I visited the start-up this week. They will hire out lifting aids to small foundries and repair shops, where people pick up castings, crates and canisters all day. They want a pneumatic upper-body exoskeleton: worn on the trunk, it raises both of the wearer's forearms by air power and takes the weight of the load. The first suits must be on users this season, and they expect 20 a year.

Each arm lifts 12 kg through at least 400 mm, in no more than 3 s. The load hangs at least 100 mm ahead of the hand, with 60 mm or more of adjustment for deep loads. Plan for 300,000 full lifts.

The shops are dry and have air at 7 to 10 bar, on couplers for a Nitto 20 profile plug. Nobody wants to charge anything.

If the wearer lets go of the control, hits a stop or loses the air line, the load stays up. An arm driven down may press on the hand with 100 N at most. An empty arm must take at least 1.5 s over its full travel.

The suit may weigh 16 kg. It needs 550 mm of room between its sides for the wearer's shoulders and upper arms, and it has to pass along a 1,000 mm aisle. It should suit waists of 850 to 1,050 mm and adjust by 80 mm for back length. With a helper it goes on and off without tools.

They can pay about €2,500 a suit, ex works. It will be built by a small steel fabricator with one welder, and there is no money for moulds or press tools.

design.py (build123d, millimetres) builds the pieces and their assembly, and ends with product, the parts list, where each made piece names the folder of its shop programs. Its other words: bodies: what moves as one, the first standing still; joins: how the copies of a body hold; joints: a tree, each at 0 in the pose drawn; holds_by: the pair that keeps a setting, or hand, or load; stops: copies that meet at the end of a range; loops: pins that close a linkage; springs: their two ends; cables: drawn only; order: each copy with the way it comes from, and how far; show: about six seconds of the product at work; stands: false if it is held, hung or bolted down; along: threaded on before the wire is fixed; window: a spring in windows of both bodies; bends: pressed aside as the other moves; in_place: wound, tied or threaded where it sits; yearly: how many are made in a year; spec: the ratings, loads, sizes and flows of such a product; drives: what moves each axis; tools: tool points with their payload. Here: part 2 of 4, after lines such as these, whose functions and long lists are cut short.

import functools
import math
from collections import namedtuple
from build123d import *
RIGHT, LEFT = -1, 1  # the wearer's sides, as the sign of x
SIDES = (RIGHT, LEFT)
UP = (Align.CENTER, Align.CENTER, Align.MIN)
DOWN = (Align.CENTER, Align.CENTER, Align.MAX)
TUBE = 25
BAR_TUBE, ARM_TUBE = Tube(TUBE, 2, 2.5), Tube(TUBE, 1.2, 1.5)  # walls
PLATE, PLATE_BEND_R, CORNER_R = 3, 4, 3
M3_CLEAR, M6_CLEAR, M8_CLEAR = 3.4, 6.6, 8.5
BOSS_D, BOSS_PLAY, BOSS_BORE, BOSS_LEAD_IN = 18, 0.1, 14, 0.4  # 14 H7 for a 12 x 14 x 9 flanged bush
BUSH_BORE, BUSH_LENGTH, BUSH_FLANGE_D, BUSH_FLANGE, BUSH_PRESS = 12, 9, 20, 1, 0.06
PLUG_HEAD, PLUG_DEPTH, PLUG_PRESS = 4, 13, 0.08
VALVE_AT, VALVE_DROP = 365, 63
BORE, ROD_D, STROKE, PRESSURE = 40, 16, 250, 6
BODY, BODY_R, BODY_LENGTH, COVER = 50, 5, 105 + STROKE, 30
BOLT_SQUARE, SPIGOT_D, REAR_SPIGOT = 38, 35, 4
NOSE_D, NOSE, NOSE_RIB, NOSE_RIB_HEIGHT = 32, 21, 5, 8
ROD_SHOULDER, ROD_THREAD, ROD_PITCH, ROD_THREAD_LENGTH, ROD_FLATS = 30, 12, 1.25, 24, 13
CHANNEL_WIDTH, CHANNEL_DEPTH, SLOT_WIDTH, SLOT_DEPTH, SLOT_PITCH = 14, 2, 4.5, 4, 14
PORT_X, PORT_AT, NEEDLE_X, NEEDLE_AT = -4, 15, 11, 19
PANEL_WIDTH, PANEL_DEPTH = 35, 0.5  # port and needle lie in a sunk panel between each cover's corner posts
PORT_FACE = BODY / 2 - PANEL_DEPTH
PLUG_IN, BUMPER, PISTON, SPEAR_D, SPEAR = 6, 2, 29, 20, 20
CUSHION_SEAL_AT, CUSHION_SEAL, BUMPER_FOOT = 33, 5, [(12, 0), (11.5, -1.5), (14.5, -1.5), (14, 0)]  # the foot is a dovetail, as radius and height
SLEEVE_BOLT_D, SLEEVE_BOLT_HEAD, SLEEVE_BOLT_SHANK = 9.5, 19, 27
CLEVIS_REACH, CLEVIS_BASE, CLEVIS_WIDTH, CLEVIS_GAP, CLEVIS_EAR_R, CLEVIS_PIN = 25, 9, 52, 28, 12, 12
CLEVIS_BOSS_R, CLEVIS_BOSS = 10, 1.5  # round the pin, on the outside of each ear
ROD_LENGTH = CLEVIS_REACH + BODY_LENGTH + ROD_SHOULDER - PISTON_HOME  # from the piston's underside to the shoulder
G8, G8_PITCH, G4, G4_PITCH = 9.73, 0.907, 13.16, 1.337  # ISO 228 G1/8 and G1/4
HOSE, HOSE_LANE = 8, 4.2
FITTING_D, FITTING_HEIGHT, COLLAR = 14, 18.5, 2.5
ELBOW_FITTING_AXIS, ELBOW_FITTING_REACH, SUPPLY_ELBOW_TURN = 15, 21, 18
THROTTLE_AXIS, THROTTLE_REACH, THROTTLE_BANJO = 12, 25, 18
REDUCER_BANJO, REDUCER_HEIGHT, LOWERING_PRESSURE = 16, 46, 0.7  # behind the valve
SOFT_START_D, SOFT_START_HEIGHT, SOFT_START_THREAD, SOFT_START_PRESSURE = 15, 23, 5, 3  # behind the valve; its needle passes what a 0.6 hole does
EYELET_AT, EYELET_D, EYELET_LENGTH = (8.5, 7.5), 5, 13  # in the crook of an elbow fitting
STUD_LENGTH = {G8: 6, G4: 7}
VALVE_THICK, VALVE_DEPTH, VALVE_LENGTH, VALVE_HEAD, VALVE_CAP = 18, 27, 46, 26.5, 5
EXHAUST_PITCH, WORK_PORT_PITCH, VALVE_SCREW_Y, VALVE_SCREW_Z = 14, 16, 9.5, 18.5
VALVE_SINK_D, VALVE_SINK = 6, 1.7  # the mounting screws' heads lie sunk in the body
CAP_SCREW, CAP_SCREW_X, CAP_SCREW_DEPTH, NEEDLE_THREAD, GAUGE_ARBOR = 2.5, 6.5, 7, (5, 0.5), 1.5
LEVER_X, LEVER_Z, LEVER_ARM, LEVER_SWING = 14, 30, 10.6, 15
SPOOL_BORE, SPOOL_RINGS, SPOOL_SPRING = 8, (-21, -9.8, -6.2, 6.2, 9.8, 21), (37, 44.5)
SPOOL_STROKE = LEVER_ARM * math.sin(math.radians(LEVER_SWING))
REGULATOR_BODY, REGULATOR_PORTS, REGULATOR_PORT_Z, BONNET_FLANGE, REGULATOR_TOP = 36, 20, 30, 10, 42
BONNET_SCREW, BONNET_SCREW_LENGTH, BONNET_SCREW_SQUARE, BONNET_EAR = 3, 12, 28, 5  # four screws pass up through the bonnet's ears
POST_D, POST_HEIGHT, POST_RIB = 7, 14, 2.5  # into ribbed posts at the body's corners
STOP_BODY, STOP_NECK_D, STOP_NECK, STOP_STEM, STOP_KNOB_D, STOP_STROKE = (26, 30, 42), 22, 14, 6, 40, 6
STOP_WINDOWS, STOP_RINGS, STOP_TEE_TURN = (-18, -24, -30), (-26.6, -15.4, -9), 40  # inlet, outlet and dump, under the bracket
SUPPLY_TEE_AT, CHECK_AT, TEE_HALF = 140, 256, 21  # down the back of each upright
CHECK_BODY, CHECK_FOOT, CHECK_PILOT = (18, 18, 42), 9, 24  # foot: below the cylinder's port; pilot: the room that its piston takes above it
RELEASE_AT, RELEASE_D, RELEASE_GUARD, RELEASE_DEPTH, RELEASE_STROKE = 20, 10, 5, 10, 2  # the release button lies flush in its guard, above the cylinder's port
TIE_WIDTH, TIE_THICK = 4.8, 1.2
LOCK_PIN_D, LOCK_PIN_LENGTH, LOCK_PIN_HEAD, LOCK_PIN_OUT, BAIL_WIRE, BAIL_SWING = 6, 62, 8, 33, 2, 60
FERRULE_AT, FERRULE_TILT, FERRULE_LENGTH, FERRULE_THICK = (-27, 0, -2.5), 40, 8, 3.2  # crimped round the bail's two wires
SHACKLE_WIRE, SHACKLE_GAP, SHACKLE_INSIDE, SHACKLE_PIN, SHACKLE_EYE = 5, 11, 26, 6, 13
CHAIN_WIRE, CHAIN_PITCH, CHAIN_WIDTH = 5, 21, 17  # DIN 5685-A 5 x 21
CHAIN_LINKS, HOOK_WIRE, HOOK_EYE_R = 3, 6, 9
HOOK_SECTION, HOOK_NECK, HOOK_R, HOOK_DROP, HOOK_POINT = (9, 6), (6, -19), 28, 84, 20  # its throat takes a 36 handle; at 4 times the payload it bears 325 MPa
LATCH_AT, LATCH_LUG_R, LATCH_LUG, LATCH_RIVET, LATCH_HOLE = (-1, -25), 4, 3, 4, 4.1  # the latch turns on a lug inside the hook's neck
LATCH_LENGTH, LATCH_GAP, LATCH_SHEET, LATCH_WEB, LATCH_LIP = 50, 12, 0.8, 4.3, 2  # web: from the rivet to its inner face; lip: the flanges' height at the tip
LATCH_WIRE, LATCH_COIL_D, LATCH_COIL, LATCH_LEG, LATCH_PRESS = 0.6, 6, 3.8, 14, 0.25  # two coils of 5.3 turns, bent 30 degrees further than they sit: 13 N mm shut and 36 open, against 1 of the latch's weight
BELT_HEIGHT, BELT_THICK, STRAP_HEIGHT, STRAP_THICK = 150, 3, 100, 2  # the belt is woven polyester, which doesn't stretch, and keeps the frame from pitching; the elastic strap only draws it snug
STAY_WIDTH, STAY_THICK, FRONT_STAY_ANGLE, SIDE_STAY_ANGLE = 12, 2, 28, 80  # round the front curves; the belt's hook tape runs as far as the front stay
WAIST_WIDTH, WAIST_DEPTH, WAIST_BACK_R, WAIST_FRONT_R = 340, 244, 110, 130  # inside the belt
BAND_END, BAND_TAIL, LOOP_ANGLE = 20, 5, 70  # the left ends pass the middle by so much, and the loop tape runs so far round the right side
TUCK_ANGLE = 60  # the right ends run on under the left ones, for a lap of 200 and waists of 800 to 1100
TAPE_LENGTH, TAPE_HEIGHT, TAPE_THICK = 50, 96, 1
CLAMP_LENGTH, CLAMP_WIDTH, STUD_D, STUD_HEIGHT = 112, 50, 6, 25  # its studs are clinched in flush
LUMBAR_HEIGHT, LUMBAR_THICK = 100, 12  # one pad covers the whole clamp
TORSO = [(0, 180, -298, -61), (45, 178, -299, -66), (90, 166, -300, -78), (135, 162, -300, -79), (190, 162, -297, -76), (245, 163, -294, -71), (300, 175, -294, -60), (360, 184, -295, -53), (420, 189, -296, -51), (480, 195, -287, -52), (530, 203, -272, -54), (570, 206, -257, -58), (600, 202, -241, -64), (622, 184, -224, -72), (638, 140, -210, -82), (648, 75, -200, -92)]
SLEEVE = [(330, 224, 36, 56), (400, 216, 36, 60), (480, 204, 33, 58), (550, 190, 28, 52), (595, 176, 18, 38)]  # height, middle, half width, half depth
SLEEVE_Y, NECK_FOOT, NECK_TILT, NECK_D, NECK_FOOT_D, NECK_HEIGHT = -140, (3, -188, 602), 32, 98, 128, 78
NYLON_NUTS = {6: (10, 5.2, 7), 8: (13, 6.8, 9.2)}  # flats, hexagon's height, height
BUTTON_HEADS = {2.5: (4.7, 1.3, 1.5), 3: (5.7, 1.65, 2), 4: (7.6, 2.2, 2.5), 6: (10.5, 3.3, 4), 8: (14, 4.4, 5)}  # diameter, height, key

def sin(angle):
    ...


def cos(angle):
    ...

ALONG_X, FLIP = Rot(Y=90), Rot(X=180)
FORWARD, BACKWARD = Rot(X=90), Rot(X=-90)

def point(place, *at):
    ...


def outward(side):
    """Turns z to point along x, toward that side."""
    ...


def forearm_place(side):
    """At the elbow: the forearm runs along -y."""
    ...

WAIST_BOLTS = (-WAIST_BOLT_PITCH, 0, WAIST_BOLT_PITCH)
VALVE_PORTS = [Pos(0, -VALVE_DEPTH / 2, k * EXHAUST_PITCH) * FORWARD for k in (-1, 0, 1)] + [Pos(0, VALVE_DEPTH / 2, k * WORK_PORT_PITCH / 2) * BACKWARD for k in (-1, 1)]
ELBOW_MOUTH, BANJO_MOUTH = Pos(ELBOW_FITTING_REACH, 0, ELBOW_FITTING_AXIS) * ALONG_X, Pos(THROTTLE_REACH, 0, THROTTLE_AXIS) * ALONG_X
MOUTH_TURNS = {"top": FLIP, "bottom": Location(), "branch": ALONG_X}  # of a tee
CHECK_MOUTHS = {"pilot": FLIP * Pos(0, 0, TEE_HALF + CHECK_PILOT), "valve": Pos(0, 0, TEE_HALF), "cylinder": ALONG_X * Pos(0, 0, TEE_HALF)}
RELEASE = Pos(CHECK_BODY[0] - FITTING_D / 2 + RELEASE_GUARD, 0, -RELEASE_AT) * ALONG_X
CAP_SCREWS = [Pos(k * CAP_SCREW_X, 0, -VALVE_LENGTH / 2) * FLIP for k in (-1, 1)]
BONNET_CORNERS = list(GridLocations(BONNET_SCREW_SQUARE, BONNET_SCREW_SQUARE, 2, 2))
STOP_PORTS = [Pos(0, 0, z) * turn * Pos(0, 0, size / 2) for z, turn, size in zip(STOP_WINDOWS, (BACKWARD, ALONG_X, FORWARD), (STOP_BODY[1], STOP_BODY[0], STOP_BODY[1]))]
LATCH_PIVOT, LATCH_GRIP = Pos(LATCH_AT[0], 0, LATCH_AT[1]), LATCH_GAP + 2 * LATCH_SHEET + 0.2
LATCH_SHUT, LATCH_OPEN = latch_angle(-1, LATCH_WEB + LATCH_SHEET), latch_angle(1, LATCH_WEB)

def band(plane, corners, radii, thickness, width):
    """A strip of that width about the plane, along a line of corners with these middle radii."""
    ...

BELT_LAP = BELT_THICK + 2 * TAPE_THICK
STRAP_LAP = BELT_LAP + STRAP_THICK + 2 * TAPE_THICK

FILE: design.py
FRONT_MIDDLE = {RIGHT: WAIST_WIDTH / 2 - WAIST_FRONT_R, LEFT: WAIST_WIDTH / 2 - WAIST_FRONT_R - BELT_LAP}  # from the middle to where each front curve begins


def front_turn(side, front, r, angle):
    """The corner and the end of a band that leaves the front and runs that far round one side."""
    run = r * math.tan(math.radians(angle / 2))
    return [(side * (FRONT_MIDDLE[side] + run + reach * cos(angle)), front + reach * sin(angle)) for reach in (0, run + BAND_TAIL)]


def waist_line(out, right, left, stays=0):
    """A band's middle line, that far outside the waist, from its right end round the back to its left end; it stands off over any stays, and at the front its ends lie further out by the given rises."""
    front, r = -WAIST_DEPTH - out - stays, WAIST_FRONT_R + out + stays
    right_x, left_x = -FRONT_MIDDLE[RIGHT] - r, FRONT_MIDDLE[LEFT] + r + left
    tuck = front_turn(LEFT, front - right, r + right, TUCK_ANGLE)[::-1]
    corners = [*tuck, (right_x, front - right), (right_x, out), (left_x, out), (left_x, front - left), (-BAND_END, front - left)]
    return corners, [r + right, r, WAIST_BACK_R + out, WAIST_BACK_R + out, r + left]


def loop_line(out, rise):
    """The middle line of the loop tape on a band's right end."""
    front, r = -WAIST_DEPTH - out - rise, WAIST_FRONT_R + out
    return front_turn(LEFT, front, r + rise, TUCK_ANGLE)[::-1] + front_turn(RIGHT, front, r, LOOP_ANGLE), [r + rise, r]


def hook_line():
    """The middle line of the hook tape under the belt's left end."""
    rise = BELT_LAP - TAPE_THICK / 2
    front, r = -WAIST_DEPTH - rise, WAIST_FRONT_R + rise
    return [*front_turn(LEFT, front, r, FRONT_STAY_ANGLE)[::-1], (-BAND_END, front)], [r]


def stay_place(side, angle):
    """On the belt's outside, that far round one of its front curves."""
    r = WAIST_FRONT_R + BELT_THICK + (BELT_LAP if side == LEFT else 0)
    return Pos(side * FRONT_MIDDLE[side], WAIST_FRONT_R - WAIST_DEPTH) * Rot(Z=side * angle) * Pos(0, -r) * FORWARD


BELT_LINE = waist_line(BELT_THICK / 2, 0, BELT_LAP)
STRAP_LINE = waist_line(BELT_THICK + STRAP_THICK / 2, BELT_LAP, STRAP_LAP, STAY_THICK)
BELT_HOOK_LINE = hook_line()
BELT_LOOP_LINE = loop_line(BELT_THICK + TAPE_THICK / 2, 0)
STRAP_LOOP_LINE = loop_line(BELT_THICK + STAY_THICK + STRAP_THICK + TAPE_THICK / 2, BELT_LAP)


def waist_band(line, thickness, height):
    with BuildPart() as waist:
        add(band(Plane.XY, *line, thickness, height))
        with BuildSketch(Plane.XZ):
            with Locations(*[(x, 0) for x in WAIST_BOLTS]):
                Circle(M6_CLEAR / 2)
        extrude(amount=TUBE, both=True, mode=Mode.SUBTRACT)
    return waist.part


def make_belt():
    return waist_band(BELT_LINE, BELT_THICK, BELT_HEIGHT)


def make_belt_strap():
    return waist_band(STRAP_LINE, STRAP_THICK, STRAP_HEIGHT)


def make_belt_loop_tape():
    return band(Plane.XY, *BELT_LOOP_LINE, TAPE_THICK, TAPE_HEIGHT)


def make_belt_hook_tape():
    return band(Plane.XY, *BELT_HOOK_LINE, TAPE_THICK, TAPE_HEIGHT)


def make_belt_stay():
    """A rib of stiff webbing, which keeps the belt from rolling up into a cord."""
    with BuildPart() as stay:
        with BuildSketch():
            RectangleRounded(STAY_WIDTH, BELT_HEIGHT, CORNER_R)
        extrude(amount=STAY_THICK)
    return stay.part


def make_strap_loop_tape():
    return band(Plane.XY, *STRAP_LOOP_LINE, TAPE_THICK, TAPE_HEIGHT)


def make_hook_tape():
    with BuildPart() as tape:
        with BuildSketch():
            RectangleRounded(TAPE_LENGTH, TAPE_HEIGHT, CORNER_R)
        extrude(amount=TAPE_THICK)
    return tape.part


def make_belt_clamp():
    with BuildPart() as clamp:
        with BuildSketch():
            RectangleRounded(CLAMP_LENGTH, CLAMP_WIDTH, 2 * CORNER_R)
            with Locations(*[(x, 0) for x in WAIST_BOLTS]):
                Circle(STUD_D / 2, mode=Mode.SUBTRACT)
        extrude(amount=PLATE)
    return clamp.part


def make_lumbar_pad():
    with BuildPart() as pad:
        with BuildSketch():
            RectangleRounded(CLAMP_LENGTH, LUMBAR_HEIGHT, 2 * CORNER_R)
        extrude(amount=LUMBAR_THICK)
    return pad.part


# ---------------------------------------------------------------- standard parts


def turned(*profile):
    """A round part from its half section, as radius and height."""
    with BuildPart() as part:
        with BuildSketch(Plane.XZ):
            Polygon(*profile)
        revolve(axis=Axis.Z)
    return part.part


def ring(bore, outside, height, z=0):
    return turned((bore / 2, z), (outside / 2, z), (outside / 2, z + height), (bore / 2, z + height))


def o_ring(middle_d, cord):
    with BuildPart() as seal:
        Torus(middle_d / 2, cord / 2)
    return seal.part


def hexagon(flats, height, z=0):
    corner, lead = flats / 2 / cos(30), 0.05 * flats
    with BuildPart() as nut:
        with BuildSketch(Plane.XY.offset(z)):
            RegularPolygon(flats / 2, 6, major_radius=False)
        extrude(amount=height)
        add(turned((0, z), (flats / 2 - 0.1, z), (corner + 0.1, z + lead), (corner + 0.1, z + height - lead), (flats / 2 - 0.1, z + height), (0, z + height)), mode=Mode.INTERSECT)
    return nut.part


def dome(d, height):
    with BuildPart() as head:
        with BuildSketch(Plane.XZ):
            with BuildLine():
                Polyline((0, height), (0, 0), (d / 2, 0), (d / 2, 0.15 * height))
                TangentArc((0, height), (d / 2, 0.15 * height), tangent=(1, 0))
            make_face()
        revolve(axis=Axis.Z)
    return head.part


def screw(head, d, length, key, top):
    with BuildPart() as bolt:
        add(head)
        add(turned((0, 0), (0, -length), (0.4 * d, -length), (d / 2, 0.1 * d - length), (d / 2, 0)))
        with BuildSketch(Plane.XY.offset(top)):
            RegularPolygon(key / 2, 6, major_radius=False)
        extrude(amount=-0.6 * top, mode=Mode.SUBTRACT)
    return bolt.part


def make_button_screw(d, length):  # ISO 7380
    across, height, key = BUTTON_HEADS[d]
    return screw(dome(across, 1.15 * height) & turned((0, 0), (across, 0), (across, height), (0, height)), d, length, key, height)


def make_belt_stud():  # self-clinching, flush head
    return turned((0, 0), (STUD_D / 2, 0), (STUD_D / 2, STUD_HEIGHT - 0.6), (STUD_D / 2 - 0.6, STUD_HEIGHT), (0, STUD_HEIGHT))


def make_nylon_nut(d):  # ISO 7040
    flats, high, height = NYLON_NUTS[d]
    with BuildPart() as nut:
        add(hexagon(flats, high))
        add(turned((0, high), (0.47 * flats, high), (0.47 * flats, height - 0.07 * flats), (0.4 * flats, height), (0, height)))
        Hole(d / 2)
    return nut.part


def plain_nut(d, flats, height):
    with BuildPart() as nut:
        add(hexagon(flats, height))
        Hole(d / 2)
    return nut.part


def make_rod_nut():  # ISO 4035 M12 x 1.25
    return plain_nut(ROD_THREAD, 18, 6)


def make_valve_nut():  # ISO 4032 M3
    return plain_nut(3, 5.5, 2.4)


def make_rivet(d, grip):
    """A semi-tubular rivet with an oval head, as set."""
    with BuildPart() as rivet:
        add(dome(1.8 * d, 0.4 * d))
        add(turned((0, 0), (0, 0.4 * d - grip), (0.35 * d, 0.2 * d - grip), (0.35 * d, -grip - 0.1 * d), (0.5 * d, -grip - 0.2 * d), (0.75 * d, -grip - 0.1 * d), (0.75 * d, -grip), (d / 2, -grip), (d / 2, 0)))
    return rivet.part


def make_bush():
    end, seat = BUSH_FLANGE - BUSH_LENGTH, (BOSS_BORE + BUSH_PRESS) / 2
    return turned((BUSH_BORE / 2, end), (seat - 0.45, end), (seat, end + 0.8), (seat, 0), (BUSH_FLANGE_D / 2, 0), (BUSH_FLANGE_D / 2, BUSH_FLANGE), (BUSH_BORE / 2 + 0.3, BUSH_FLANGE), (BUSH_BORE / 2, BUSH_FLANGE - 0.3))


def make_tube_plug():  # as sold its ribs are about 1 mm over and fold back like barbs; they are drawn as fitted
    inside = TUBE - 2 * ARM_TUBE.wall
    with BuildPart() as plug:
        with BuildSketch():
            RectangleRounded(TUBE, TUBE, ARM_TUBE.r)
        extrude(amount=PLUG_HEAD)
        fillet(plug.faces().sort_by(Axis.Z)[-1].edges(), 0.3 * PLUG_HEAD)
        with BuildSketch():
            RectangleRounded(inside - 2.4, inside - 2.4, 0.5)
        extrude(amount=-PLUG_DEPTH)
        with BuildSketch(*[Plane.XY.offset(-PLUG_DEPTH * k / 4.6) for k in range(1, 5)]):  # ribs
            RectangleRounded(inside + PLUG_PRESS, inside + PLUG_PRESS, ARM_TUBE.r - ARM_TUBE.wall + PLUG_PRESS / 2)
        extrude(amount=0.9)
        Box(inside - 5.6, inside - 5.6, PLUG_DEPTH, align=DOWN, mode=Mode.SUBTRACT)
    return plug.part


def make_tie(size, r, *bundle):
    """A cable tie drawn round a rounded square and the round things (x, y, diameter) that lie on its +x side."""
    with BuildPart() as tie:
        with BuildSketch() as loop:
            if bundle:
                reach = max(x + d / 2 for x, y, d in bundle)
                wide = max(abs(y) + d / 2 for x, y, d in bundle)
                Polygon((-size / 2, -size / 2), (size / 2, -size / 2), (reach, -wide), (reach, wide), (size / 2, size / 2), (-size / 2, size / 2))
            else:
                Rectangle(size, size)
            fillet(loop.vertices(), r)
            inside = loop.sketch_local
            offset(amount=TIE_THICK)
            add(inside, mode=Mode.SUBTRACT)
        extrude(amount=TIE_WIDTH / 2, both=True)
        with Locations((0, -size / 2 - TIE_THICK - 2.2, 0)):
            Box(7, 4.6, TIE_WIDTH + 2)  # ratchet head
    return tie.part


# ---------------------------------------------------------------- air cylinder, bought


def body_section(slots):
    with BuildSketch() as section:
        RectangleRounded(BODY, BODY, BODY_R)
        if slots:  # for proximity switches
            with GridLocations(BODY, SLOT_PITCH, 2, 2):
                Rectangle(2 * SLOT_DEPTH, SLOT_WIDTH, mode=Mode.SUBTRACT)
    return section.sketch


def make_barrel():
    length = BODY_LENGTH - 2 * COVER
    with BuildPart() as barrel:
        with BuildSketch():
            add(body_section(True))
            with PolarLocations(BODY / 2, 2, 90):
                Polygon((0, -CHANNEL_WIDTH / 2), (0, CHANNEL_WIDTH / 2), (-CHANNEL_DEPTH, CHANNEL_WIDTH / 2 - 1.5), (-CHANNEL_DEPTH, 1.5 - CHANNEL_WIDTH / 2), mode=Mode.SUBTRACT)
            Circle(BORE / 2, mode=Mode.SUBTRACT)
            with GridLocations(BOLT_SQUARE, BOLT_SQUARE, 2, 2):
                Circle(3, mode=Mode.SUBTRACT)
        extrude(amount=length)
    return barrel.part


def cover(hand):
    """An end cover with its mounting face on z = 0 and its spigot up; hand is -1 for the one that is turned over."""
    top, face = COVER + PLUG_IN, Plane.XZ.offset(PORT_FACE)
    with BuildPart() as end:
        extrude(body_section(False), amount=2 * COVER / 3)
        extrude(Pos(0, 0, 2 * COVER / 3) * body_section(True), amount=COVER / 3)
        with GridLocations(BODY, 0, 2, 1):
            Box(3, SLOT_PITCH + SLOT_WIDTH, 2 * COVER / 3, align=UP, mode=Mode.SUBTRACT)
        with Locations(face * Pos(0, COVER / 2)):
            Box(PANEL_WIDTH, COVER, PANEL_DEPTH, align=UP, mode=Mode.SUBTRACT)
        add(turned((0, COVER), (19.95, COVER), (19.95, COVER + 1.2), (18.4, COVER + 1.2), (18.4, COVER + 3.9), (19.95, COVER + 3.9), (19.95, top - 0.5), (19.4, top), (0, top)))
        add(turned((0, 10), (12.5, 10), (12.5, 22), (10.5, 22), (10.5, top), (0, top)), mode=Mode.SUBTRACT)  # gallery and cushion bore
        with Locations((0, 0, CUSHION_SEAL_AT)):
            Cylinder(13, CUSHION_SEAL, align=DOWN, mode=Mode.SUBTRACT)
        with Locations((0, 0, top)):
            add(turned(*BUMPER_FOOT), mode=Mode.SUBTRACT)
        with GridLocations(BOLT_SQUARE, BOLT_SQUARE, 2, 2):
            Cylinder(SLEEVE_BOLT_D / 2 + 0.25, SLEEVE_BOLT_HEAD + 1, align=UP, mode=Mode.SUBTRACT)
            Cylinder(3.2, COVER, align=UP, mode=Mode.SUBTRACT)
        with Locations(face * Pos(hand * PORT_X, PORT_AT)):
            Cylinder(G4 / 2, 10, align=DOWN, mode=Mode.SUBTRACT)
            Cylinder(4, BODY / 2, align=DOWN, mode=Mode.SUBTRACT)
        with Locations(face * Pos(hand * NEEDLE_X, NEEDLE_AT)):
            Cylinder(3.5, 1.5, align=DOWN, mode=Mode.SUBTRACT)
            Cylinder(2.5, 17, align=DOWN, mode=Mode.SUBTRACT)
            Cylinder(1.1, BODY / 2, align=DOWN, mode=Mode.SUBTRACT)
        with Locations((hand * NEEDLE_X, -11.5, NEEDLE_AT)):
            Cylinder(1, top, align=UP, mode=Mode.SUBTRACT)  # bypass past the cushion seal
    return end.part


def make_rear_cover():
    with BuildPart() as end:
        add(cover(1))
        Cylinder(SPIGOT_D / 2, REAR_SPIGOT, align=DOWN)
    return end.part


def make_front_cover():
    with BuildPart() as end:
        add(cover(-1))
        add(turned((0, 0), (0, -NOSE), (NOSE_D / 2 - 1, -NOSE), (NOSE_D / 2 - 0.3, 0.7 - NOSE), (NOSE_D / 2, 0)))
        with PolarLocations(SPIGOT_D / 2 - 1.5, 4, 45):
            Box(3, NOSE_RIB, NOSE_RIB_HEIGHT, align=DOWN)
        add(turned((0, -NOSE), (12, -NOSE), (12, -18), (12.8, -18), (12.8, -16.8), (12, -16.8), (12, -10), (8.3, -10), (8.3, -8), (9, -8), (9, 7), (8.3, 7), (8.3, 10), (0, 10)), mode=Mode.SUBTRACT)  # ring, seal and bush seats
    return end.part


def make_cover_bolt():
    """A sleeve bolt: it holds the cover on, and is tapped M6 for the mountings."""
    with BuildPart() as bolt:
        add(turned((3, 1), (SLEEVE_BOLT_D / 2, 1), (SLEEVE_BOLT_D / 2, SLEEVE_BOLT_HEAD + 1), (3, SLEEVE_BOLT_HEAD + 1), (3, SLEEVE_BOLT_HEAD + SLEEVE_BOLT_SHANK), (0, SLEEVE_BOLT_HEAD + SLEEVE_BOLT_SHANK), (0, 17), (3, 17)))
        with BuildSketch():
            RegularPolygon(3.05, 6, major_radius=False)
        extrude(amount=4, mode=Mode.SUBTRACT)
    return bolt.part


def make_cushion_needle():
    with BuildPart() as needle:
        add(turned((0, -0.5), (0, -18.5), (0.4, -18.5), (1.3, -14), (1.3, -12), (2.5, -12), (2.5, -10), (1.7, -10), (1.7, -8.6), (2.5, -8.6), (2.5, -0.5)))
        with Locations((0, 0, -0.5)):
            Box(6, 0.8, 2, mode=Mode.SUBTRACT)
    return needle.part


def make_rod():
    neck = PISTON + SPEAR
    with BuildPart() as rod:
        add(turned((0, 4 - SPEAR), (ROD_THREAD / 2, 4 - SPEAR), (ROD_THREAD / 2, neck), (ROD_D / 2, neck), (ROD_D / 2, ROD_LENGTH - 0.5), (ROD_D / 2 - 0.5, ROD_LENGTH), (ROD_THREAD / 2, ROD_LENGTH), (ROD_THREAD / 2, ROD_LENGTH + ROD_THREAD_LENGTH - 1), (ROD_THREAD / 2 - 1, ROD_LENGTH + ROD_THREAD_LENGTH), (0, ROD_LENGTH + ROD_THREAD_LENGTH)))
        with Locations((0, ROD_FLATS, ROD_LENGTH), (0, -ROD_FLATS, ROD_LENGTH)):
            Box(ROD_D, ROD_FLATS, 7, align=DOWN, mode=Mode.SUBTRACT)
    return rod.part


def make_piston_half():
    half = PISTON / 2
    return turned((6, 0), (19.7, 0), (19.7, 2.5), (16, 2.5), (16, 6.5), (19.7, 6.5), (19.7, 10.5), (18.5, 10.5), (18.5, half), (17, half), (17, 12), (11, 12), (11, half), (7.2, half), (7.2, half - 1), (6, half - 1))


def cup_seal(bore, outside, height):
    """A U-cup with its lips toward z = 0."""
    a, b, lip = bore / 2, outside / 2, (outside - bore) / 7
    return turned((a, 0), (a + lip, 0), ((a + b) / 2, 0.6 * height), (b - lip, 0), (b, 0), (b - 0.2, height), (a + 0.2, height))


def make_barrel_seal():
    return o_ring(38.4, 2)


def make_bumper():
    return turned((11, BUMPER), (11, 0), *BUMPER_FOOT, (14.5, 0), (14.5, BUMPER))


def make_cushion_seal():
    return cup_seal(SPEAR_D - 0.2, 26.8, CUSHION_SEAL)


def make_needle_seal():
    return o_ring(4.2, 1)


def make_rod_bush():
    return ring(ROD_D + 0.06, 18, 15, -8)


def make_rod_seal():
    return cup_seal(ROD_D - 0.4, 24.6, 6.8)


def make_seal_retainer():
    return ring(21, 25.6, 1.2, -18)


def make_piston_seal():
    return cup_seal(31.7, BORE + 0.3, 3.8)


def make_wear_strip():
    return ring(37, BORE - 0.06, 8, -4)


def make_piston_magnet():
    return ring(22, 34, 5, -2.5)


def make_piston_o_ring():
    return o_ring(13.2, 1.5)


def make_cushion_spear():
    return turned((ROD_THREAD / 2, 0), (SPEAR_D / 2, 0), (SPEAR_D / 2, SPEAR - 4), (SPEAR_D / 2 - 1, SPEAR), (ROD_THREAD / 2, SPEAR))


def make_piston_nut():
    """It clamps the piston, and is the rear cushion's spear."""
    return turned((ROD_THREAD / 2, 0), (SPEAR_D / 2, 0), (SPEAR_D / 2, SPEAR - 4), (SPEAR_D / 2 - 1, SPEAR), (0, SPEAR), (0, SPEAR - 2), (ROD_THREAD / 2, SPEAR - 2))


def make_rear_clevis():
    with BuildPart() as clevis:
        with BuildSketch(Plane.YZ):
            Circle(CLEVIS_EAR_R)
            Rectangle(2 * CLEVIS_EAR_R, CLEVIS_REACH - CLEVIS_BASE, align=(Align.CENTER, Align.MIN))
            Circle(CLEVIS_PIN / 2, mode=Mode.SUBTRACT)
        extrude(amount=CLEVIS_WIDTH / 2 - CLEVIS_BOSS, both=True)
        with BuildSketch(Plane.YZ):
            Circle(CLEVIS_BOSS_R)
            Circle(CLEVIS_PIN / 2, mode=Mode.SUBTRACT)
        extrude(amount=CLEVIS_WIDTH / 2, both=True)
        Box(CLEVIS_GAP, BODY, BODY, mode=Mode.SUBTRACT)
        with BuildSketch(Plane.XY.offset(CLEVIS_REACH)):
            RectangleRounded(CLEVIS_WIDTH, CLEVIS_WIDTH, BODY_R)
            with GridLocations(BOLT_SQUARE, BOLT_SQUARE, 2, 2):
                Circle(M6_CLEAR / 2, mode=Mode.SUBTRACT)
        extrude(amount=-CLEVIS_BASE)
        with Locations((0, 0, CLEVIS_REACH)):
            Cylinder(SPIGOT_D / 2 + 0.1, REAR_SPIGOT + 0.2, align=DOWN, mode=Mode.SUBTRACT)
    return clevis.part


def make_clevis_pin():
    r, groove, end = CLEVIS_PIN / 2 - 0.025, CLEVIS_WIDTH / 2 + 0.1, CLEVIS_WIDTH / 2 + 4
    half = [(r, groove), (5.75, groove), (5.75, groove + 1.1), (r, groove + 1.1), (r, end - 0.8), (r - 0.8, end), (0, end)]  # DIN 471 groove
    return turned(*[(x, -z) for x, z in half[::-1]], *half)

def make_circlip():  # DIN 471 12 x 1
    with BuildPart() as clip:
        with BuildSketch():
            with Locations((0, 0.35)):
                Circle(7.2)
            with Locations((-3.3, -6.6), (3.3, -6.6)):
                Circle(1.7)
                Circle(0.7, mode=Mode.SUBTRACT)
            Circle(5.75, mode=Mode.SUBTRACT)
            Rectangle(3, 10, align=(Align.CENTER, Align.MAX), mode=Mode.SUBTRACT)
        extrude(amount=1)
    return clip.part


# ---------------------------------------------------------------- fittings and valves, bought


def stud(thread, flats, height, bore):
    """A fitting's pipe thread below z = 0 and its hexagon above."""
    length = STUD_LENGTH[thread]
    with BuildPart() as part:
        add(hexagon(flats, height))
        add(turned((0, 0), (0, -length), (thread / 2 - 0.6, -length), (thread / 2, 0.6 - length), (thread / 2, 0)))
        Hole(bore / 2)
    return part.part


def socket(depth=14):
    """The room for an air tube and its barbed release collar, below z = 0."""
    return turned((0, 0), (0, -depth), (HOSE / 2 + 0.1, -depth), (HOSE / 2 + 0.1, -4), (HOSE / 2 + 1.5, -4), (HOSE / 2 + 1.5, -3), (HOSE / 2 + 1, -3), (HOSE / 2 + 1, 0))


def make_collar():
    r = HOSE / 2
    return turned((r + 0.1, -4), (r + 1, -4), (r + 1.5, -3), (r + 1, -3), (r + 1, 1), (r + 2.2, 1), (r + 2.2, COLLAR - 0.3), (r + 1.9, COLLAR), (r + 0.1, COLLAR))


def make_straight_fitting(bore):
    with BuildPart() as fitting:
        Cylinder(FITTING_D / 2, FITTING_HEIGHT, align=UP)
        chamfer(fitting.edges().group_by(Axis.Z)[-1], 0.6)
        add(stud(G4, 16, 7, bore))
        Hole(bore / 2)
        with Locations((0, 0, FITTING_HEIGHT)):
            add(socket(), mode=Mode.SUBTRACT)
    return fitting.part


def make_elbow_stud():
    with BuildPart() as part:
        add(stud(G8, 13, 5, 5.6))
        add(ring(5.6, 7.6, 4, 5))
    return part.part


def make_elbow_body():
    with BuildPart() as body:
        with Locations((0, 0, ELBOW_FITTING_AXIS)):
            Sphere(FITTING_D / 2 - 0.2, rotation=(35, 20, 10))
            Cylinder(FITTING_D / 2 - 0.4, ELBOW_FITTING_AXIS - 5, align=DOWN)
            Cylinder(FITTING_D / 2 - 0.7, ELBOW_FITTING_REACH, align=UP, rotation=(0, 90, 0))
        with Locations(Pos(EYELET_AT[0], 0, EYELET_AT[1]) * FORWARD):
            Cylinder(EYELET_D / 2, EYELET_LENGTH)
            Cylinder(EYELET_D / 2 - 1, EYELET_LENGTH, mode=Mode.SUBTRACT)
        with Locations(ELBOW_MOUTH):
            Cylinder(FITTING_D / 2 + 0.3, 11, align=DOWN)
            add(socket(), mode=Mode.SUBTRACT)
            Cylinder(2.6, ELBOW_FITTING_REACH, align=DOWN, mode=Mode.SUBTRACT)
        Cylinder(2.8, ELBOW_FITTING_AXIS + 3, align=UP, mode=Mode.SUBTRACT)
        Cylinder(3.8, 9, align=UP, mode=Mode.SUBTRACT)
    return body.part


def make_branch_body():
    """A tee that swivels on its stud."""
    with BuildPart() as body:
        with Locations(Pos(0, 0, ELBOW_FITTING_AXIS)):
            Cylinder(FITTING_D / 2 - 0.4, ELBOW_FITTING_AXIS - 5, align=DOWN)
            Cylinder(FITTING_D / 2, 2 * ELBOW_FITTING_REACH, rotation=(0, 90, 0))
            Cylinder(2.6, 2 * ELBOW_FITTING_REACH, rotation=(0, 90, 0), mode=Mode.SUBTRACT)
        with Locations(*[Rot(Z=turn) * ELBOW_MOUTH for turn in (0, 180)]):
            add(socket(), mode=Mode.SUBTRACT)
        Cylinder(2.8, ELBOW_FITTING_AXIS + 3, align=UP, mode=Mode.SUBTRACT)
        Cylinder(3.8, 9, align=UP, mode=Mode.SUBTRACT)
    return body.part


def make_soft_start_valve():  # its piston, spring and return valve are not drawn
    """It swivels on an elbow's stud. Air leaves only past its needle until the outlet has half the supply's pressure, and comes back freely."""
    with BuildPart() as body:
        with Locations((0, 0, SOFT_START_HEIGHT)):
            Cylinder(SOFT_START_D / 2, SOFT_START_HEIGHT - 5, align=DOWN, rotation=(0, 0, 180))
        with Locations(ELBOW_MOUTH):
            Cylinder(FITTING_D / 2, ELBOW_FITTING_REACH, align=DOWN)
            add(socket(), mode=Mode.SUBTRACT)
            Cylinder(2.6, ELBOW_FITTING_REACH, align=DOWN, mode=Mode.SUBTRACT)
        Hole(NEEDLE_THREAD[0] / 2)
        Cylinder(2.8, SOFT_START_HEIGHT - SOFT_START_THREAD, align=UP, mode=Mode.SUBTRACT)
        Cylinder(3.8, 9, align=UP, mode=Mode.SUBTRACT)
    return body.part


def make_soft_start_needle():
    r, foot, top = NEEDLE_THREAD[0] / 2, SOFT_START_HEIGHT - SOFT_START_THREAD, SOFT_START_HEIGHT + 3
    with BuildPart() as needle:
        add(turned((0, 9), (0.5, 9), (1.2, foot), (r, foot), (r, top), (0, top)))
        with Locations((0, 0, top)):
            Box(3 * r, 0.8, 2, mode=Mode.SUBTRACT)
    return needle.part


def make_silencer():
    with BuildPart() as silencer:
        add(stud(G8, 12, 3.5, 6))
        add(turned((0, 4.5), (3, 4.5), (3, 3.5), (4.8, 3.5), (4.8, 6), (4, 6.8), (0, 6.8)))  # sintered bronze
    return silencer.part


def make_throttle_stud(thread):
    end = -STUD_LENGTH[thread]
    with BuildPart() as part:
        add(turned((0, end), (thread / 2 - 0.6, end), (thread / 2, end + 0.6), (thread / 2, 0), (8, 0), (8, 3), (6, 3), (6, 21), (0, 21)))
        add(hexagon(14, 4, 21))
        add(turned((0, end), (2.5, end), (2.5, 6), (4, 6), (4, 16), (2.5, 16), (2.5, 25), (0, 25)), mode=Mode.SUBTRACT)
        with Locations(Pos(0, 0, THROTTLE_AXIS) * ALONG_X):
            Cylinder(2.5, 8, align=UP, mode=Mode.SUBTRACT)
    return part.part


def make_throttle_needle():
    with BuildPart() as needle:
        add(turned((0, 5), (0.8, 5), (2, 10), (2, 16), (2.5, 16), (2.5, 28), (4.2, 28), (4.2, 33), (3.6, 33.6), (0, 33.6)))
        add(hexagon(9, 2.5, 25))  # lock nut
    return needle.part


def make_reducer_bonnet():  # drawn solid, without its piston, spring and return valve
    top = REDUCER_HEIGHT - 7
    with BuildPart() as bonnet:
        add(turned((0, 5), (0.8, 5), (2, 10), (2, 16), (2.5, 16), (2.5, 25), (7, 25), (7, top - 1), (6, top), (2, top), (2, REDUCER_HEIGHT), (0, REDUCER_HEIGHT)))
        add(hexagon(7, 3, top))  # lock nut
    return bonnet.part


def make_throttle_banjo(d):
    with BuildPart() as banjo:
        with Locations((0, 0, THROTTLE_AXIS)):
            Cylinder(d / 2, 18, rotation=(0, 0, 180))
        with Locations(BANJO_MOUTH):
            Cylinder(FITTING_D / 2 + 0.3, THROTTLE_REACH - 2, align=DOWN)
            add(socket(), mode=Mode.SUBTRACT)
            Cylinder(2.5, THROTTLE_REACH, align=DOWN, mode=Mode.SUBTRACT)
        Hole(6)
    return banjo.part


def make_valve_body():
    with BuildPart() as body:
        Box(VALVE_THICK, VALVE_DEPTH, VALVE_LENGTH)
        chamfer(body.edges().filter_by(Axis.Z), 0.8)
        Hole(SPOOL_BORE / 2)
        with Locations(*VALVE_PORTS):
            Cylinder(G8 / 2, 8, align=DOWN, mode=Mode.SUBTRACT)
            Box(6, 2.4, VALVE_DEPTH / 2, align=DOWN, mode=Mode.SUBTRACT)  # window into the bore
        with Locations(*[Pos(side * VALVE_THICK / 2, VALVE_SCREW_Y, k * VALVE_SCREW_Z) * outward(side) for side in SIDES for k in (-1, 1)]):
            CounterBoreHole(M3_CLEAR / 2, VALVE_SINK_D / 2, VALVE_SINK, VALVE_THICK / 2)
        with Locations(*CAP_SCREWS):
            Hole(CAP_SCREW / 2, CAP_SCREW_DEPTH)
    return body.part


def make_valve_head():
    foot, (low, high) = VALVE_LENGTH / 2, SPOOL_SPRING
    with BuildPart() as head:
        with Locations((0, 0, foot)):
            Box(VALVE_THICK, VALVE_DEPTH, VALVE_HEAD, align=UP)
        fillet(head.edges().filter_by(Axis.Z), 2)
        with Locations(Pos(VALVE_THICK / 2, 0, LEVER_Z) * ALONG_X):
            Cylinder(7, 8, align=UP)
            Cylinder(2.8, 18, mode=Mode.SUBTRACT)
            with Locations((0, 0, 1)):
                Cylinder(5, 10, align=DOWN, mode=Mode.SUBTRACT)
        with Locations((LEVER_X, 0, LEVER_Z)):
            Sphere(3.55, rotation=(0, 90, 0), mode=Mode.SUBTRACT)
        add(turned((0, foot), (4, foot), (4, low - 1), (3.2, low - 1), (3.2, low), (3.8, low), (3.8, high), (3.2, high), (3.2, high + 1 + SPOOL_STROKE), (0, high + 1 + SPOOL_STROKE)), mode=Mode.SUBTRACT)
    return head.part


def make_valve_cap():
    with BuildPart() as cap:
        with Locations((0, 0, -VALVE_LENGTH / 2)):
            Box(VALVE_THICK, VALVE_DEPTH, VALVE_CAP, align=DOWN)
            fillet(cap.edges().filter_by(Axis.Z), 2)
            Cylinder(SPOOL_BORE / 2, SPOOL_STROKE, align=DOWN, mode=Mode.SUBTRACT)
        Hole(0.6, 2 * VALVE_LENGTH)  # vent
        with Locations(*CAP_SCREWS):
            Hole(CAP_SCREW / 2 + 0.1)
    return cap.part


def make_spool():
    end, (low, high) = VALVE_LENGTH / 2, SPOOL_SPRING
    land, stem, groove = SPOOL_BORE / 2 - 0.05, 2.4, (LEVER_Z - 1.75, LEVER_Z + 1.75)
    steps = [(land, -end, -19), (stem, -19, -10.9), (land, -10.9, -5.1), (stem, -5.1, 5.1), (land, 5.1, 10.9), (stem, 10.9, 19), (land, 19, groove[0]), (1.5, *groove), (land, groove[1], low - 4), (3.1, low - 4, low), (1.5, low, high), (3.1, high, high + 1)]
    with BuildPart() as spool:
        add(turned((0, -end), *[(r, z) for r, *span in steps for z in span], (0, high + 1)))
        add([ring(6.3, 10, 1.2, z - 0.6) for z in SPOOL_RINGS], mode=Mode.SUBTRACT)
    return spool.part


def make_spool_seal():
    return o_ring(7.2, 1)


def make_spool_spring():  # a coil spring, drawn as its envelope
    return ring(5.6, 7.2, SPOOL_SPRING[1] - SPOOL_SPRING[0])


def make_valve_lever():
    """Along z, from its ball pivot."""
    with BuildPart() as lever:
        add(turned((0, -LEVER_ARM), (1, -LEVER_ARM), (1, 0), (1.7, 0), (1.7, 17), (2.8, 18), (4.2, 39), (3.6, 45), (2.6, 47), (0, 47)))
        Sphere(3.5)
        with Locations((0, 0, -LEVER_ARM)):
            Sphere(1.7)
    return lever.part


def make_valve_boot():
    with BuildPart() as boot:
        with BuildSketch(Plane.XZ):
            with BuildLine():
                Spline((9.5, -4.5), (10.5, -2.5), (9, 0), (9.6, 2.5), (8, 5.5), (5.5, 7.5), (5, 10.5), (3, 13))
                Polyline((3, 13), (1.7, 13), (1.7, 12), (3.8, 10), (4.3, 6.8), (7, 4.5), (7, -4.5), (9.5, -4.5))
            make_face()
        revolve(axis=Axis.Z)
    return boot.part


def make_stop_valve():
    """It hangs under z = 0 by its threaded neck."""
    floor = 2 - STOP_BODY[2]
    with BuildPart() as valve:
        Box(*STOP_BODY, align=DOWN)
        chamfer(valve.edges().filter_by(Axis.Z), 1)
        Cylinder(STOP_NECK_D / 2, STOP_NECK, align=UP)
        add(turned((0, floor), (SPOOL_BORE / 2, floor), (SPOOL_BORE / 2, -4), (STOP_STEM / 2 + 0.1, -4), (STOP_STEM / 2 + 0.1, STOP_NECK), (0, STOP_NECK)), mode=Mode.SUBTRACT)
        Hole(0.6)  # vent
        with Locations(*STOP_PORTS):
            Cylinder(G8 / 2, 8, align=DOWN, mode=Mode.SUBTRACT)
            Box(2.4, 2.4, STOP_BODY[0] / 2, align=DOWN, mode=Mode.SUBTRACT)  # window into the bore
    return valve.part


def make_stop_spool():  # its latch is not drawn
    """Up, its waist joins inlet and outlet; struck, outlet and dump."""
    land, end, (inlet, outlet, _) = SPOOL_BORE / 2 - 0.05, 2 - STOP_BODY[2] + STOP_STROKE, STOP_WINDOWS
    top = STOP_NECK + STOP_STROKE + 8
    steps = [(land, end, outlet - 1.5), (2.4, outlet - 1.5, inlet + 1.5), (land, inlet + 1.5, -4), (STOP_STEM / 2, -4, top)]
    with BuildPart() as spool:
        add(turned((0, end), *[(r, z) for r, *span in steps for z in span], (0, top)))
        add([ring(6.3, 10, 1.2, z - 0.6) for z in STOP_RINGS], mode=Mode.SUBTRACT)
    return spool.part


def make_stop_nut():  # M22 x 1.5
    return plain_nut(STOP_NECK_D, 27, 5)


def make_stop_knob():
    with BuildPart() as knob:
        Cylinder(STOP_NECK_D / 2 - 2, 5, align=UP)
        with Locations((0, 0, 5)):
            add(dome(STOP_KNOB_D, 10))
        Cylinder(STOP_STEM / 2, 8, align=UP, mode=Mode.SUBTRACT)
    return knob.part


def make_check_valve():  # its poppet, spring and pilot piston are not drawn
    """Air passes freely to the cylinder, but comes back only while the pilot port has pressure."""
    with BuildPart() as valve:
        with Locations((-FITTING_D / 2, 0, CHECK_FOOT)):
            Box(*CHECK_BODY, align=(Align.MIN, Align.CENTER, Align.MAX))
        chamfer(valve.edges().filter_by(Axis.Z), 1)
        with Locations(*CHECK_MOUTHS.values()):
            Cylinder(FITTING_D / 2 - 0.02, TEE_HALF - CHECK_FOOT, align=DOWN)
            add(socket(), mode=Mode.SUBTRACT)
        with Locations(CHECK_MOUTHS["valve"]):
            Cylinder(3, TEE_HALF + 3, align=DOWN, mode=Mode.SUBTRACT)
        with Locations(CHECK_MOUTHS["cylinder"]):
            Cylinder(2, TEE_HALF, align=DOWN, mode=Mode.SUBTRACT)
        with Locations(RELEASE):
            Cylinder(FITTING_D / 2, RELEASE_GUARD, align=DOWN)
            Cylinder(RELEASE_D / 2 + 0.05, RELEASE_DEPTH, align=DOWN, mode=Mode.SUBTRACT)
            with Locations((0, 0, -RELEASE_DEPTH)):
                Cylinder(RELEASE_D / 2 + 1, RELEASE_STROKE + 1, align=UP, mode=Mode.SUBTRACT)
    return valve.part


def make_release_button():  # its bleed seat and return spring are not drawn
    """While it is held in, it bleeds the cylinder's side of the check valve."""
    r, foot = RELEASE_D / 2, RELEASE_STROKE - RELEASE_DEPTH
    return turned((0, foot), (r + 0.9, foot), (r + 0.9, foot + 1), (r, foot + 1), (r, -0.5), (r - 0.5, 0), (0, 0))


def make_tee():
    mouths = [turn * Pos(0, 0, TEE_HALF) for turn in MOUTH_TURNS.values()]
    with BuildPart() as tee:
        Cylinder(FITTING_D / 2, 2 * TEE_HALF)
        Cylinder(FITTING_D / 2 - 0.3, TEE_HALF, align=UP, rotation=(0, 90, 0))
        Cylinder(3, 2 * TEE_HALF, mode=Mode.SUBTRACT)
        Cylinder(2.8, TEE_HALF, align=UP, rotation=(0, 90, 0), mode=Mode.SUBTRACT)
        with Locations(*mouths):
            add(socket(), mode=Mode.SUBTRACT)
    return tee.part


def make_regulator_body():
    ports = Pos(0, 0, REGULATOR_PORT_Z)
    with BuildPart() as body:
        with BuildSketch(Plane.XY.offset(BONNET_FLANGE)):
            RectangleRounded(REGULATOR_BODY, REGULATOR_BODY, 4)
        extrude(amount=9)
        with BuildSketch(Plane.XY.offset(BONNET_FLANGE + 9)):
            Circle(REGULATOR_BODY / 2 - 2)
            RectangleRounded(2 * REGULATOR_PORTS, 22, 2)
            RectangleRounded(17, 2 * REGULATOR_PORTS, 2)
        extrude(amount=REGULATOR_TOP - BONNET_FLANGE - 9)
        chamfer(body.faces().sort_by(Axis.Z)[-1].edges(), 1)
        with BuildSketch(Plane.XY.offset(BONNET_FLANGE)):
            with PolarLocations(0, 2, 45, 180):
                Rectangle(BONNET_SCREW_SQUARE / cos(45), POST_RIB)
        extrude(amount=REGULATOR_TOP - BONNET_FLANGE - 2)
        with Locations(*[corner * Pos(0, 0, BONNET_FLANGE) for corner in BONNET_CORNERS]):
            Cylinder(POST_D / 2, POST_HEIGHT, align=UP)
            Cylinder(BONNET_SCREW / 2, BONNET_SCREW_LENGTH - 2, align=UP, mode=Mode.SUBTRACT)
        add(turned((0, 10), (15, 10), (15, 11), (13, 11), (13, 15), (1.6, 15), (1.6, 20), (5, 20), (5, 27.5), (3, 27.5), (3, 29), (7, 29), (7, 38), (8, 38), (8, REGULATOR_TOP), (0, REGULATOR_TOP)), mode=Mode.SUBTRACT)
        with Locations(*[ports * outward(side) * Pos(0, 0, REGULATOR_PORTS) for side in SIDES]):
            Cylinder(G4 / 2, 9.5, align=DOWN, mode=Mode.SUBTRACT)
        with Locations(*[ports * turn * Pos(0, 0, REGULATOR_PORTS) for turn in (FORWARD, BACKWARD)]):
            Cylinder(G8 / 2, 11, align=DOWN, mode=Mode.SUBTRACT)
        with Locations(Pos(0, 0, 33) * outward(1)):
            Cylinder(2.5, 12, align=UP, mode=Mode.SUBTRACT)  # inlet to the poppet
        with Locations(Pos(0, 0, 25.5) * outward(-1)):
            Cylinder(1.9, 12, align=UP, mode=Mode.SUBTRACT)  # seat to the outlet
        with Locations(Pos(0, 0, 26.4) * FORWARD):
            Cylinder(0.8, 22, mode=Mode.SUBTRACT)  # to both gauge ports
        with Locations((3.5, 0, 17.5)):
            Cylinder(0.75, 6, mode=Mode.SUBTRACT)  # outlet pressure to the diaphragm
    return body.part


def make_regulator_bonnet():
    with BuildPart() as bonnet:
        with BuildSketch():
            Circle(REGULATOR_BODY / 2 - 2)
            with PolarLocations(0, 2, 0, 180):
                RectangleRounded(REGULATOR_BODY, REGULATOR_BODY / 2, 1)
        extrude(amount=BONNET_FLANGE - BONNET_EAR)
        with BuildSketch(Plane.XY.offset(BONNET_FLANGE)):
            RectangleRounded(REGULATOR_BODY, REGULATOR_BODY, 4)
            with Locations(*BONNET_CORNERS):
                Circle(M3_CLEAR / 2, mode=Mode.SUBTRACT)
        extrude(amount=-BONNET_EAR)
        add(turned((0, 0), (0, -34), (11, -34), (11, -12), (14, -12), (14, 0)))
        add(turned((0, -34), (3.05, -34), (3.05, -30), (8.5, -30), (8.5, 5), (13, 5), (13, BONNET_FLANGE), (0, BONNET_FLANGE)), mode=Mode.SUBTRACT)
    return bonnet.part


def make_regulator_knob():
    with BuildPart() as knob:
        add(turned((0, -44), (12, -44), (13.5, -42.5), (13.5, -20), (11.1, -20), (11.1, -34), (3, -34), (3, -40), (0, -40)))
        with Locations((0, 0, -34)):
            with PolarLocations(14.2, 12):
                Cylinder(1.5, 20, mode=Mode.SUBTRACT)
    return knob.part


def make_adjusting_screw():
    return turned((0, -40), (3, -40), (3, -30), (6, -30), (6, -28), (3, -28), (3, -6), (0, -6))


def make_spring_nut():
    return ring(6, 16.6, 4, -18)


def make_main_spring():  # a coil spring, drawn as its envelope
    return ring(10, 14, 22.5, -14)


def make_spring_plate():
    return turned((0, 6), (4.8, 6), (4.8, 8.5), (10, 8.5), (10, BONNET_FLANGE), (0, BONNET_FLANGE))


def make_diaphragm():
    return turned((0, BONNET_FLANGE), (15, BONNET_FLANGE), (15, 11.25), (13, 11.25), (13, 11), (3, 11), (3, 12), (0, 12))  # its rim is squeezed by a fifth


def make_poppet():
    return turned((0, 12), (1.5, 12), (1.5, 28.5), (2.5, 29), (5, 29), (5, 31), (2.5, 31), (2.5, 34), (0, 34))


def make_poppet_spring():  # a coil spring, drawn as its envelope
    return ring(5.8, 7, 7, 31)


def make_poppet_cap():
    return turned((0, 38), (8, 38), (8, REGULATOR_TOP), (10, REGULATOR_TOP), (10, REGULATOR_TOP + 2), (9, REGULATOR_TOP + 3), (0, REGULATOR_TOP + 3))


def make_panel_nut():
    return plain_nut(28, 32, 6)


def make_port_plug():
    with BuildPart() as plug:
        add(turned((0, -8), (G8 / 2, -8), (G8 / 2, 0), (6.5, 0), (6.5, 2), (6, 2.5), (0, 2.5)))
        with BuildSketch(Plane.XY.offset(2.5)):
            RegularPolygon(2.5, 6, major_radius=False)
        extrude(amount=-5, mode=Mode.SUBTRACT)
    return plug.part


def make_coupler_plug():
    with BuildPart() as plug:
        add(stud(G4, 14, 6, 7))
        add(turned((3.5, 6), (6.4, 6), (6.4, 11), (4.8, 12), (4.8, 14.5), (6.4, 15.5), (6.4, 18), (5.4, 19), (5.4, 26), (4.8, 27), (3.5, 27)))
    return plug.part


def make_gauge_stem():
    with BuildPart() as stem:
        Box(14, 14, 8, align=UP)
        Cylinder(G8 / 2, 8, align=DOWN)
        Cylinder(1, 12, align=DOWN, mode=Mode.SUBTRACT)
    return stem.part


def make_gauge_case():  # drawn solid, without its movement and window
    return turned((0, 8), (16.5, 8), (18.5, 10), (18.5, 28), (19.5, 28), (19.5, 33), (18.5, 34), (17, 34), (17, 29), (GAUGE_ARBOR / 2, 29), (GAUGE_ARBOR / 2, 30.2), (0, 30.2))


def make_gauge_dial():
    with BuildPart() as dial:
        with BuildSketch(Plane.XY.offset(29)):
            Circle(17)
            Circle(GAUGE_ARBOR, mode=Mode.SUBTRACT)
            with PolarLocations(14.4, 11, -45, 270, endpoint=True):
                Rectangle(3, 0.6, mode=Mode.SUBTRACT)
        extrude(amount=0.5)
    return dial.part


def make_gauge_pointer():
    with BuildPart() as pointer:
        with BuildSketch(Plane.XY.offset(29.5)):
            Circle(2)
            Polygon((-1, -5), (1, -5), (0.2, 14), (-0.2, 14), rotation=135)
            Circle(GAUGE_ARBOR / 2, mode=Mode.SUBTRACT)
        extrude(amount=0.6)
    return pointer.part


# ---------------------------------------------------------------- load end, bought


def wire_form(path, d):
    with BuildPart() as wire:
        with BuildSketch(Plane(path @ 0, z_dir=path % 0)):
            Circle(d / 2)
        sweep(path=path)
    return wire.part


def make_lock_pin():
    r = LOCK_PIN_D / 2
    with BuildPart() as pin:
        add(turned((0, -LOCK_PIN_LENGTH), (r - 1, -LOCK_PIN_LENGTH), (r, 1.5 - LOCK_PIN_LENGTH), (r, 0), (2 * r, 0), (2 * r, LOCK_PIN_HEAD - 1), (2 * r - 1, LOCK_PIN_HEAD), (0, LOCK_PIN_HEAD)))
        with Locations(Pos(0, 0, LOCK_PIN_HEAD / 2) * FORWARD):
            Hole(BAIL_WIRE / 2 + 0.1)
    return pin.part


def make_bail():
    """A doubled spring wire, crimped in a ferrule: its ends hook into the pin's head, and its loop is sprung over the pin's tip."""
    z, loop, end = LOCK_PIN_HEAD / 2, (LOCK_PIN_D + BAIL_WIRE) / 2 + 0.05, 7 - LOCK_PIN_LENGTH
    ferrule = Plane(FERRULE_AT, (0, 1, 0), (-cos(FERRULE_TILT), 0, -sin(FERRULE_TILT)))
    with BuildLine() as path:
        for k in (1, -1):
            into, out_of = (ferrule.from_local_coords((1.5 * k, 0, n * FERRULE_LENGTH / 2)) for n in (-1.2, 1.2))
            Line((0, k, z), (0, 6.5 * k, z))
            TangentArc((0, 6.5 * k, z), (-2, 8.5 * k, z), tangent=(0, k, 0))
            Spline((-2, 8.5 * k, z), into, tangents=[(-1, 0, 0), ferrule.z_dir])
            Line(into, out_of)
            Spline(out_of, (-38, 1.5 * k, -23), (-31, 2 * k, -39), (-14, 3.5 * k, end + 4), (0, loop * k, end), tangents=[ferrule.z_dir, (1, 0, 0)])
        ThreePointArc((0, loop, end), (loop, 0, end), (0, -loop, end))
    with BuildPart() as bail:
        add(wire_form(path.wire(), BAIL_WIRE))
        with BuildSketch(ferrule):
            SlotCenterToCenter(3, FERRULE_THICK)
        extrude(amount=FERRULE_LENGTH / 2, both=True)
    return bail.part


def make_shackle():
    """About its pin, which lies along x; the bow hangs down."""
    r = (SHACKLE_GAP + SHACKLE_WIRE) / 2
    straight = SHACKLE_INSIDE - SHACKLE_GAP / 2
    with BuildLine(Plane.XZ) as bow:
        Line((-r, 0), (-r, -straight))
        ThreePointArc((-r, -straight), (0, -straight - r), (r, -straight))
        Line((r, -straight), (r, 0))
    with BuildPart() as shackle:
        add(wire_form(bow.wire(), SHACKLE_WIRE - 0.2))
        with Locations(*[Pos(k * r, 0, 0) * ALONG_X for k in (-1, 1)]):
            Cylinder(SHACKLE_EYE / 2, SHACKLE_WIRE)
        Cylinder(SHACKLE_PIN / 2, 4 * r, rotation=(0, 90, 0), mode=Mode.SUBTRACT)
    return shackle.part


def make_shackle_pin():
    half = SHACKLE_GAP / 2 + SHACKLE_WIRE
    with BuildPart() as pin:
        add(turned((0, -half - 1), (SHACKLE_PIN / 2, -half - 1), (SHACKLE_PIN / 2, half), (5, half), (5, half + 2), (0, half + 2)))
        with BuildSketch(Plane.XZ):
            with Locations((0, half + 5)):
                Circle(4.8)
                Circle(1.5, mode=Mode.SUBTRACT)
        extrude(amount=1.4, both=True)
    return pin.part


def make_chain_link():
    r = (CHAIN_WIDTH - CHAIN_WIRE) / 2
    side = (CHAIN_PITCH + CHAIN_WIRE) / 2 - r
    with BuildLine(Plane.XZ) as path:
        Line((-r, -side), (-r, side))
        ThreePointArc((-r, side), (0, side + r), (r, side))
        Line((r, side), (r, -side))
        ThreePointArc((r, -side), (0, -side - r), (-r, -side))
    return wire_form(path.wire(), CHAIN_WIRE)


def hook_shank():
    """The middle line from the hook's eye to its straight back."""
    return Edge.make_spline([Vector(x, 0, z) for x, z in ((0, -HOOK_EYE_R - 1), HOOK_NECK, (HOOK_R, HOOK_POINT - HOOK_DROP))], [Vector(0.3, 0, -1), Vector(0, 0, -1)])


def make_hook():
    """It hangs by its eye, whose middle is at the origin; its point stands at -x."""
    depth, thick = HOOK_SECTION
    back, tip = (HOOK_R, HOOK_POINT - HOOK_DROP), (-HOOK_R, HOOK_POINT - HOOK_DROP)
    with BuildLine(Plane.XZ) as bowl:
        Line(back, (HOOK_R, -HOOK_DROP))
        CenterArc((0, -HOOK_DROP), HOOK_R, 0, -180)
        Line((-HOOK_R, -HOOK_DROP), tip)
    with BuildPart() as hook:
        with BuildSketch(Plane((tip[0], 0, tip[1]))):
            Ellipse(depth / 2, thick / 2 - 0.2)
        sweep(path=Wire([hook_shank(), *bowl.edges()]))
        chamfer(hook.faces().sort_by_distance((tip[0], 0, tip[1]))[0].edges(), 1.2)
        Torus(HOOK_EYE_R, HOOK_WIRE / 2, rotation=(90, 0, 0))
        with BuildSketch(Plane.XZ):  # the latch's lug
            SlotCenterPoint((Vector(LATCH_AT) + Vector(HOOK_NECK)) / 2, LATCH_AT, 2 * LATCH_LUG_R)
        extrude(amount=LATCH_LUG / 2, both=True)
        with Locations(LATCH_PIVOT * FORWARD):
            Hole(LATCH_HOLE / 2)
    return hook.part


def make_hook_latch():
    """A pressed channel that hangs from its rivet; its spring shuts it against the inside of the hook's point."""
    back = LATCH_WEB + LATCH_SHEET
    with BuildPart() as latch:
        with BuildSketch(Plane.XZ):
            Circle(LATCH_LUG_R)
            Polygon((-back, 0), (-back, -LATCH_LENGTH), (LATCH_LIP - LATCH_WEB, -LATCH_LENGTH), (LATCH_LUG_R, 0))
            Circle(LATCH_HOLE / 2, mode=Mode.SUBTRACT)
        extrude(amount=LATCH_GAP / 2 + LATCH_SHEET, both=True)
        fillet(latch.edges().filter_by(Axis.Z).group_by(Axis.X)[0], LATCH_SHEET)
        with Locations((-LATCH_WEB, 0, 0)):
            Box(3 * back, LATCH_GAP, 3 * LATCH_LENGTH, align=(Align.MIN, Align.CENTER, Align.CENTER), mode=Mode.SUBTRACT)
    return latch.part


def latch_spring_tips():
    """Where the spring bears on the hook's shank and on the shut latch's web, from the rivet."""
    shank, off = hook_shank(), LATCH_WIRE / 2 - LATCH_PRESS
    on_shank = shank @ 0.45 + (shank % 0.45).rotate(Axis.Y, 90) * (HOOK_SECTION[0] / 2 + off)
    return on_shank - LATCH_PIVOT.position, point(Rot(Y=-LATCH_SHUT), off - LATCH_WEB, 0, -LATCH_LEG)


def make_latch_spring():  # its coils are drawn as their envelopes
    """A double torsion spring on the rivet, a coil on each side of the lug: its bridge lies on the hook, and its two legs under the latch."""
    bridge, leg = latch_spring_tips()
    r, first = LATCH_COIL_D / 2, LATCH_LUG / 2 + 0.1
    bridge_root, leg_root = (tip.normalized().rotate(Axis.Y, k * math.degrees(math.acos(r / tip.length))) * r for tip, k in ((bridge, -1), (leg, 1)))
    inner, outer = Vector(0, first + 0.6 * LATCH_WIRE), Vector(0, first + LATCH_COIL - 0.6 * LATCH_WIRE)
    loop = FilletPolyline(bridge_root - inner, bridge - inner, bridge + inner, bridge_root + inner, radius=LATCH_WIRE)
    with BuildPart() as spring:
        with Locations(FORWARD, BACKWARD):
            add(ring(LATCH_COIL_D - 1.1 * LATCH_WIRE, LATCH_COIL_D + 1.1 * LATCH_WIRE, LATCH_COIL, first))
        add(wire_form(loop.wire(), LATCH_WIRE))
        add([wire_form(Edge.make_line(leg_root + outer * k, leg + outer * k), LATCH_WIRE) for k in (-1, 1)])
    return spring.part




def make_dress_form():
    with BuildPart() as form:
        for z, half, front, back in TORSO:
            with BuildSketch(Plane.XY.offset(z)):
                with Locations((0, (front + back) / 2)):
                    Ellipse(half, (back - front) / 2)
        loft()
        for side in SIDES:
            for z, middle, half, deep in SLEEVE:
                with BuildSketch(Plane.XY.offset(z)):
                    with Locations((side * middle, SLEEVE_Y)):
                        Ellipse(half, deep)
            loft()
        with Locations(Pos(NECK_FOOT) * Rot(X=NECK_TILT)):
            Cylinder(NECK_FOOT_D / 2, NECK_HEIGHT, align=UP, mode=Mode.SUBTRACT)
    return form.part


def make_form_neck():
    with BuildPart() as neck:
        with BuildSketch(Plane.XZ):
            with BuildLine():
                Polyline((NECK_D / 2, NECK_HEIGHT), (0, NECK_HEIGHT), (0, 0), (NECK_FOOT_D / 2 - 0.5, 0))
                TangentArc((NECK_D / 2, NECK_HEIGHT), (NECK_FOOT_D / 2 - 0.5, 0), tangent=(0, -1))
            make_face()
        revolve(axis=Axis.Z)
    return neck.part


def make_form_cap():
    with BuildPart() as cap:
        add(dome(NECK_D + 4, 14))
        add(turned((0, 8), (22, 8), (22, 14), (6, 18), (5, 30), (0, 30)))
        with Locations((0, 0, 32)):
            Sphere(9)
        with Locations((0, -6, 13.5)):
            Torus(27, 2)
    return cap.part


# ---------------------------------------------------------------- places of the arms' parts


def both(place, *args):
    return [place(side, *args) for side in SIDES]


def pivot_places(point_of):
    return [Pos(point_of(side)) * ALONG_X for side in SIDES]


def at_forearm(side, out, along, rise):
    return forearm_place(side) * Pos(side * out, -along, rise)


def valve_place(side):
    return at_forearm(side, (TUBE - VALVE_THICK) / 2, VALVE_AT, -VALVE_DROP)
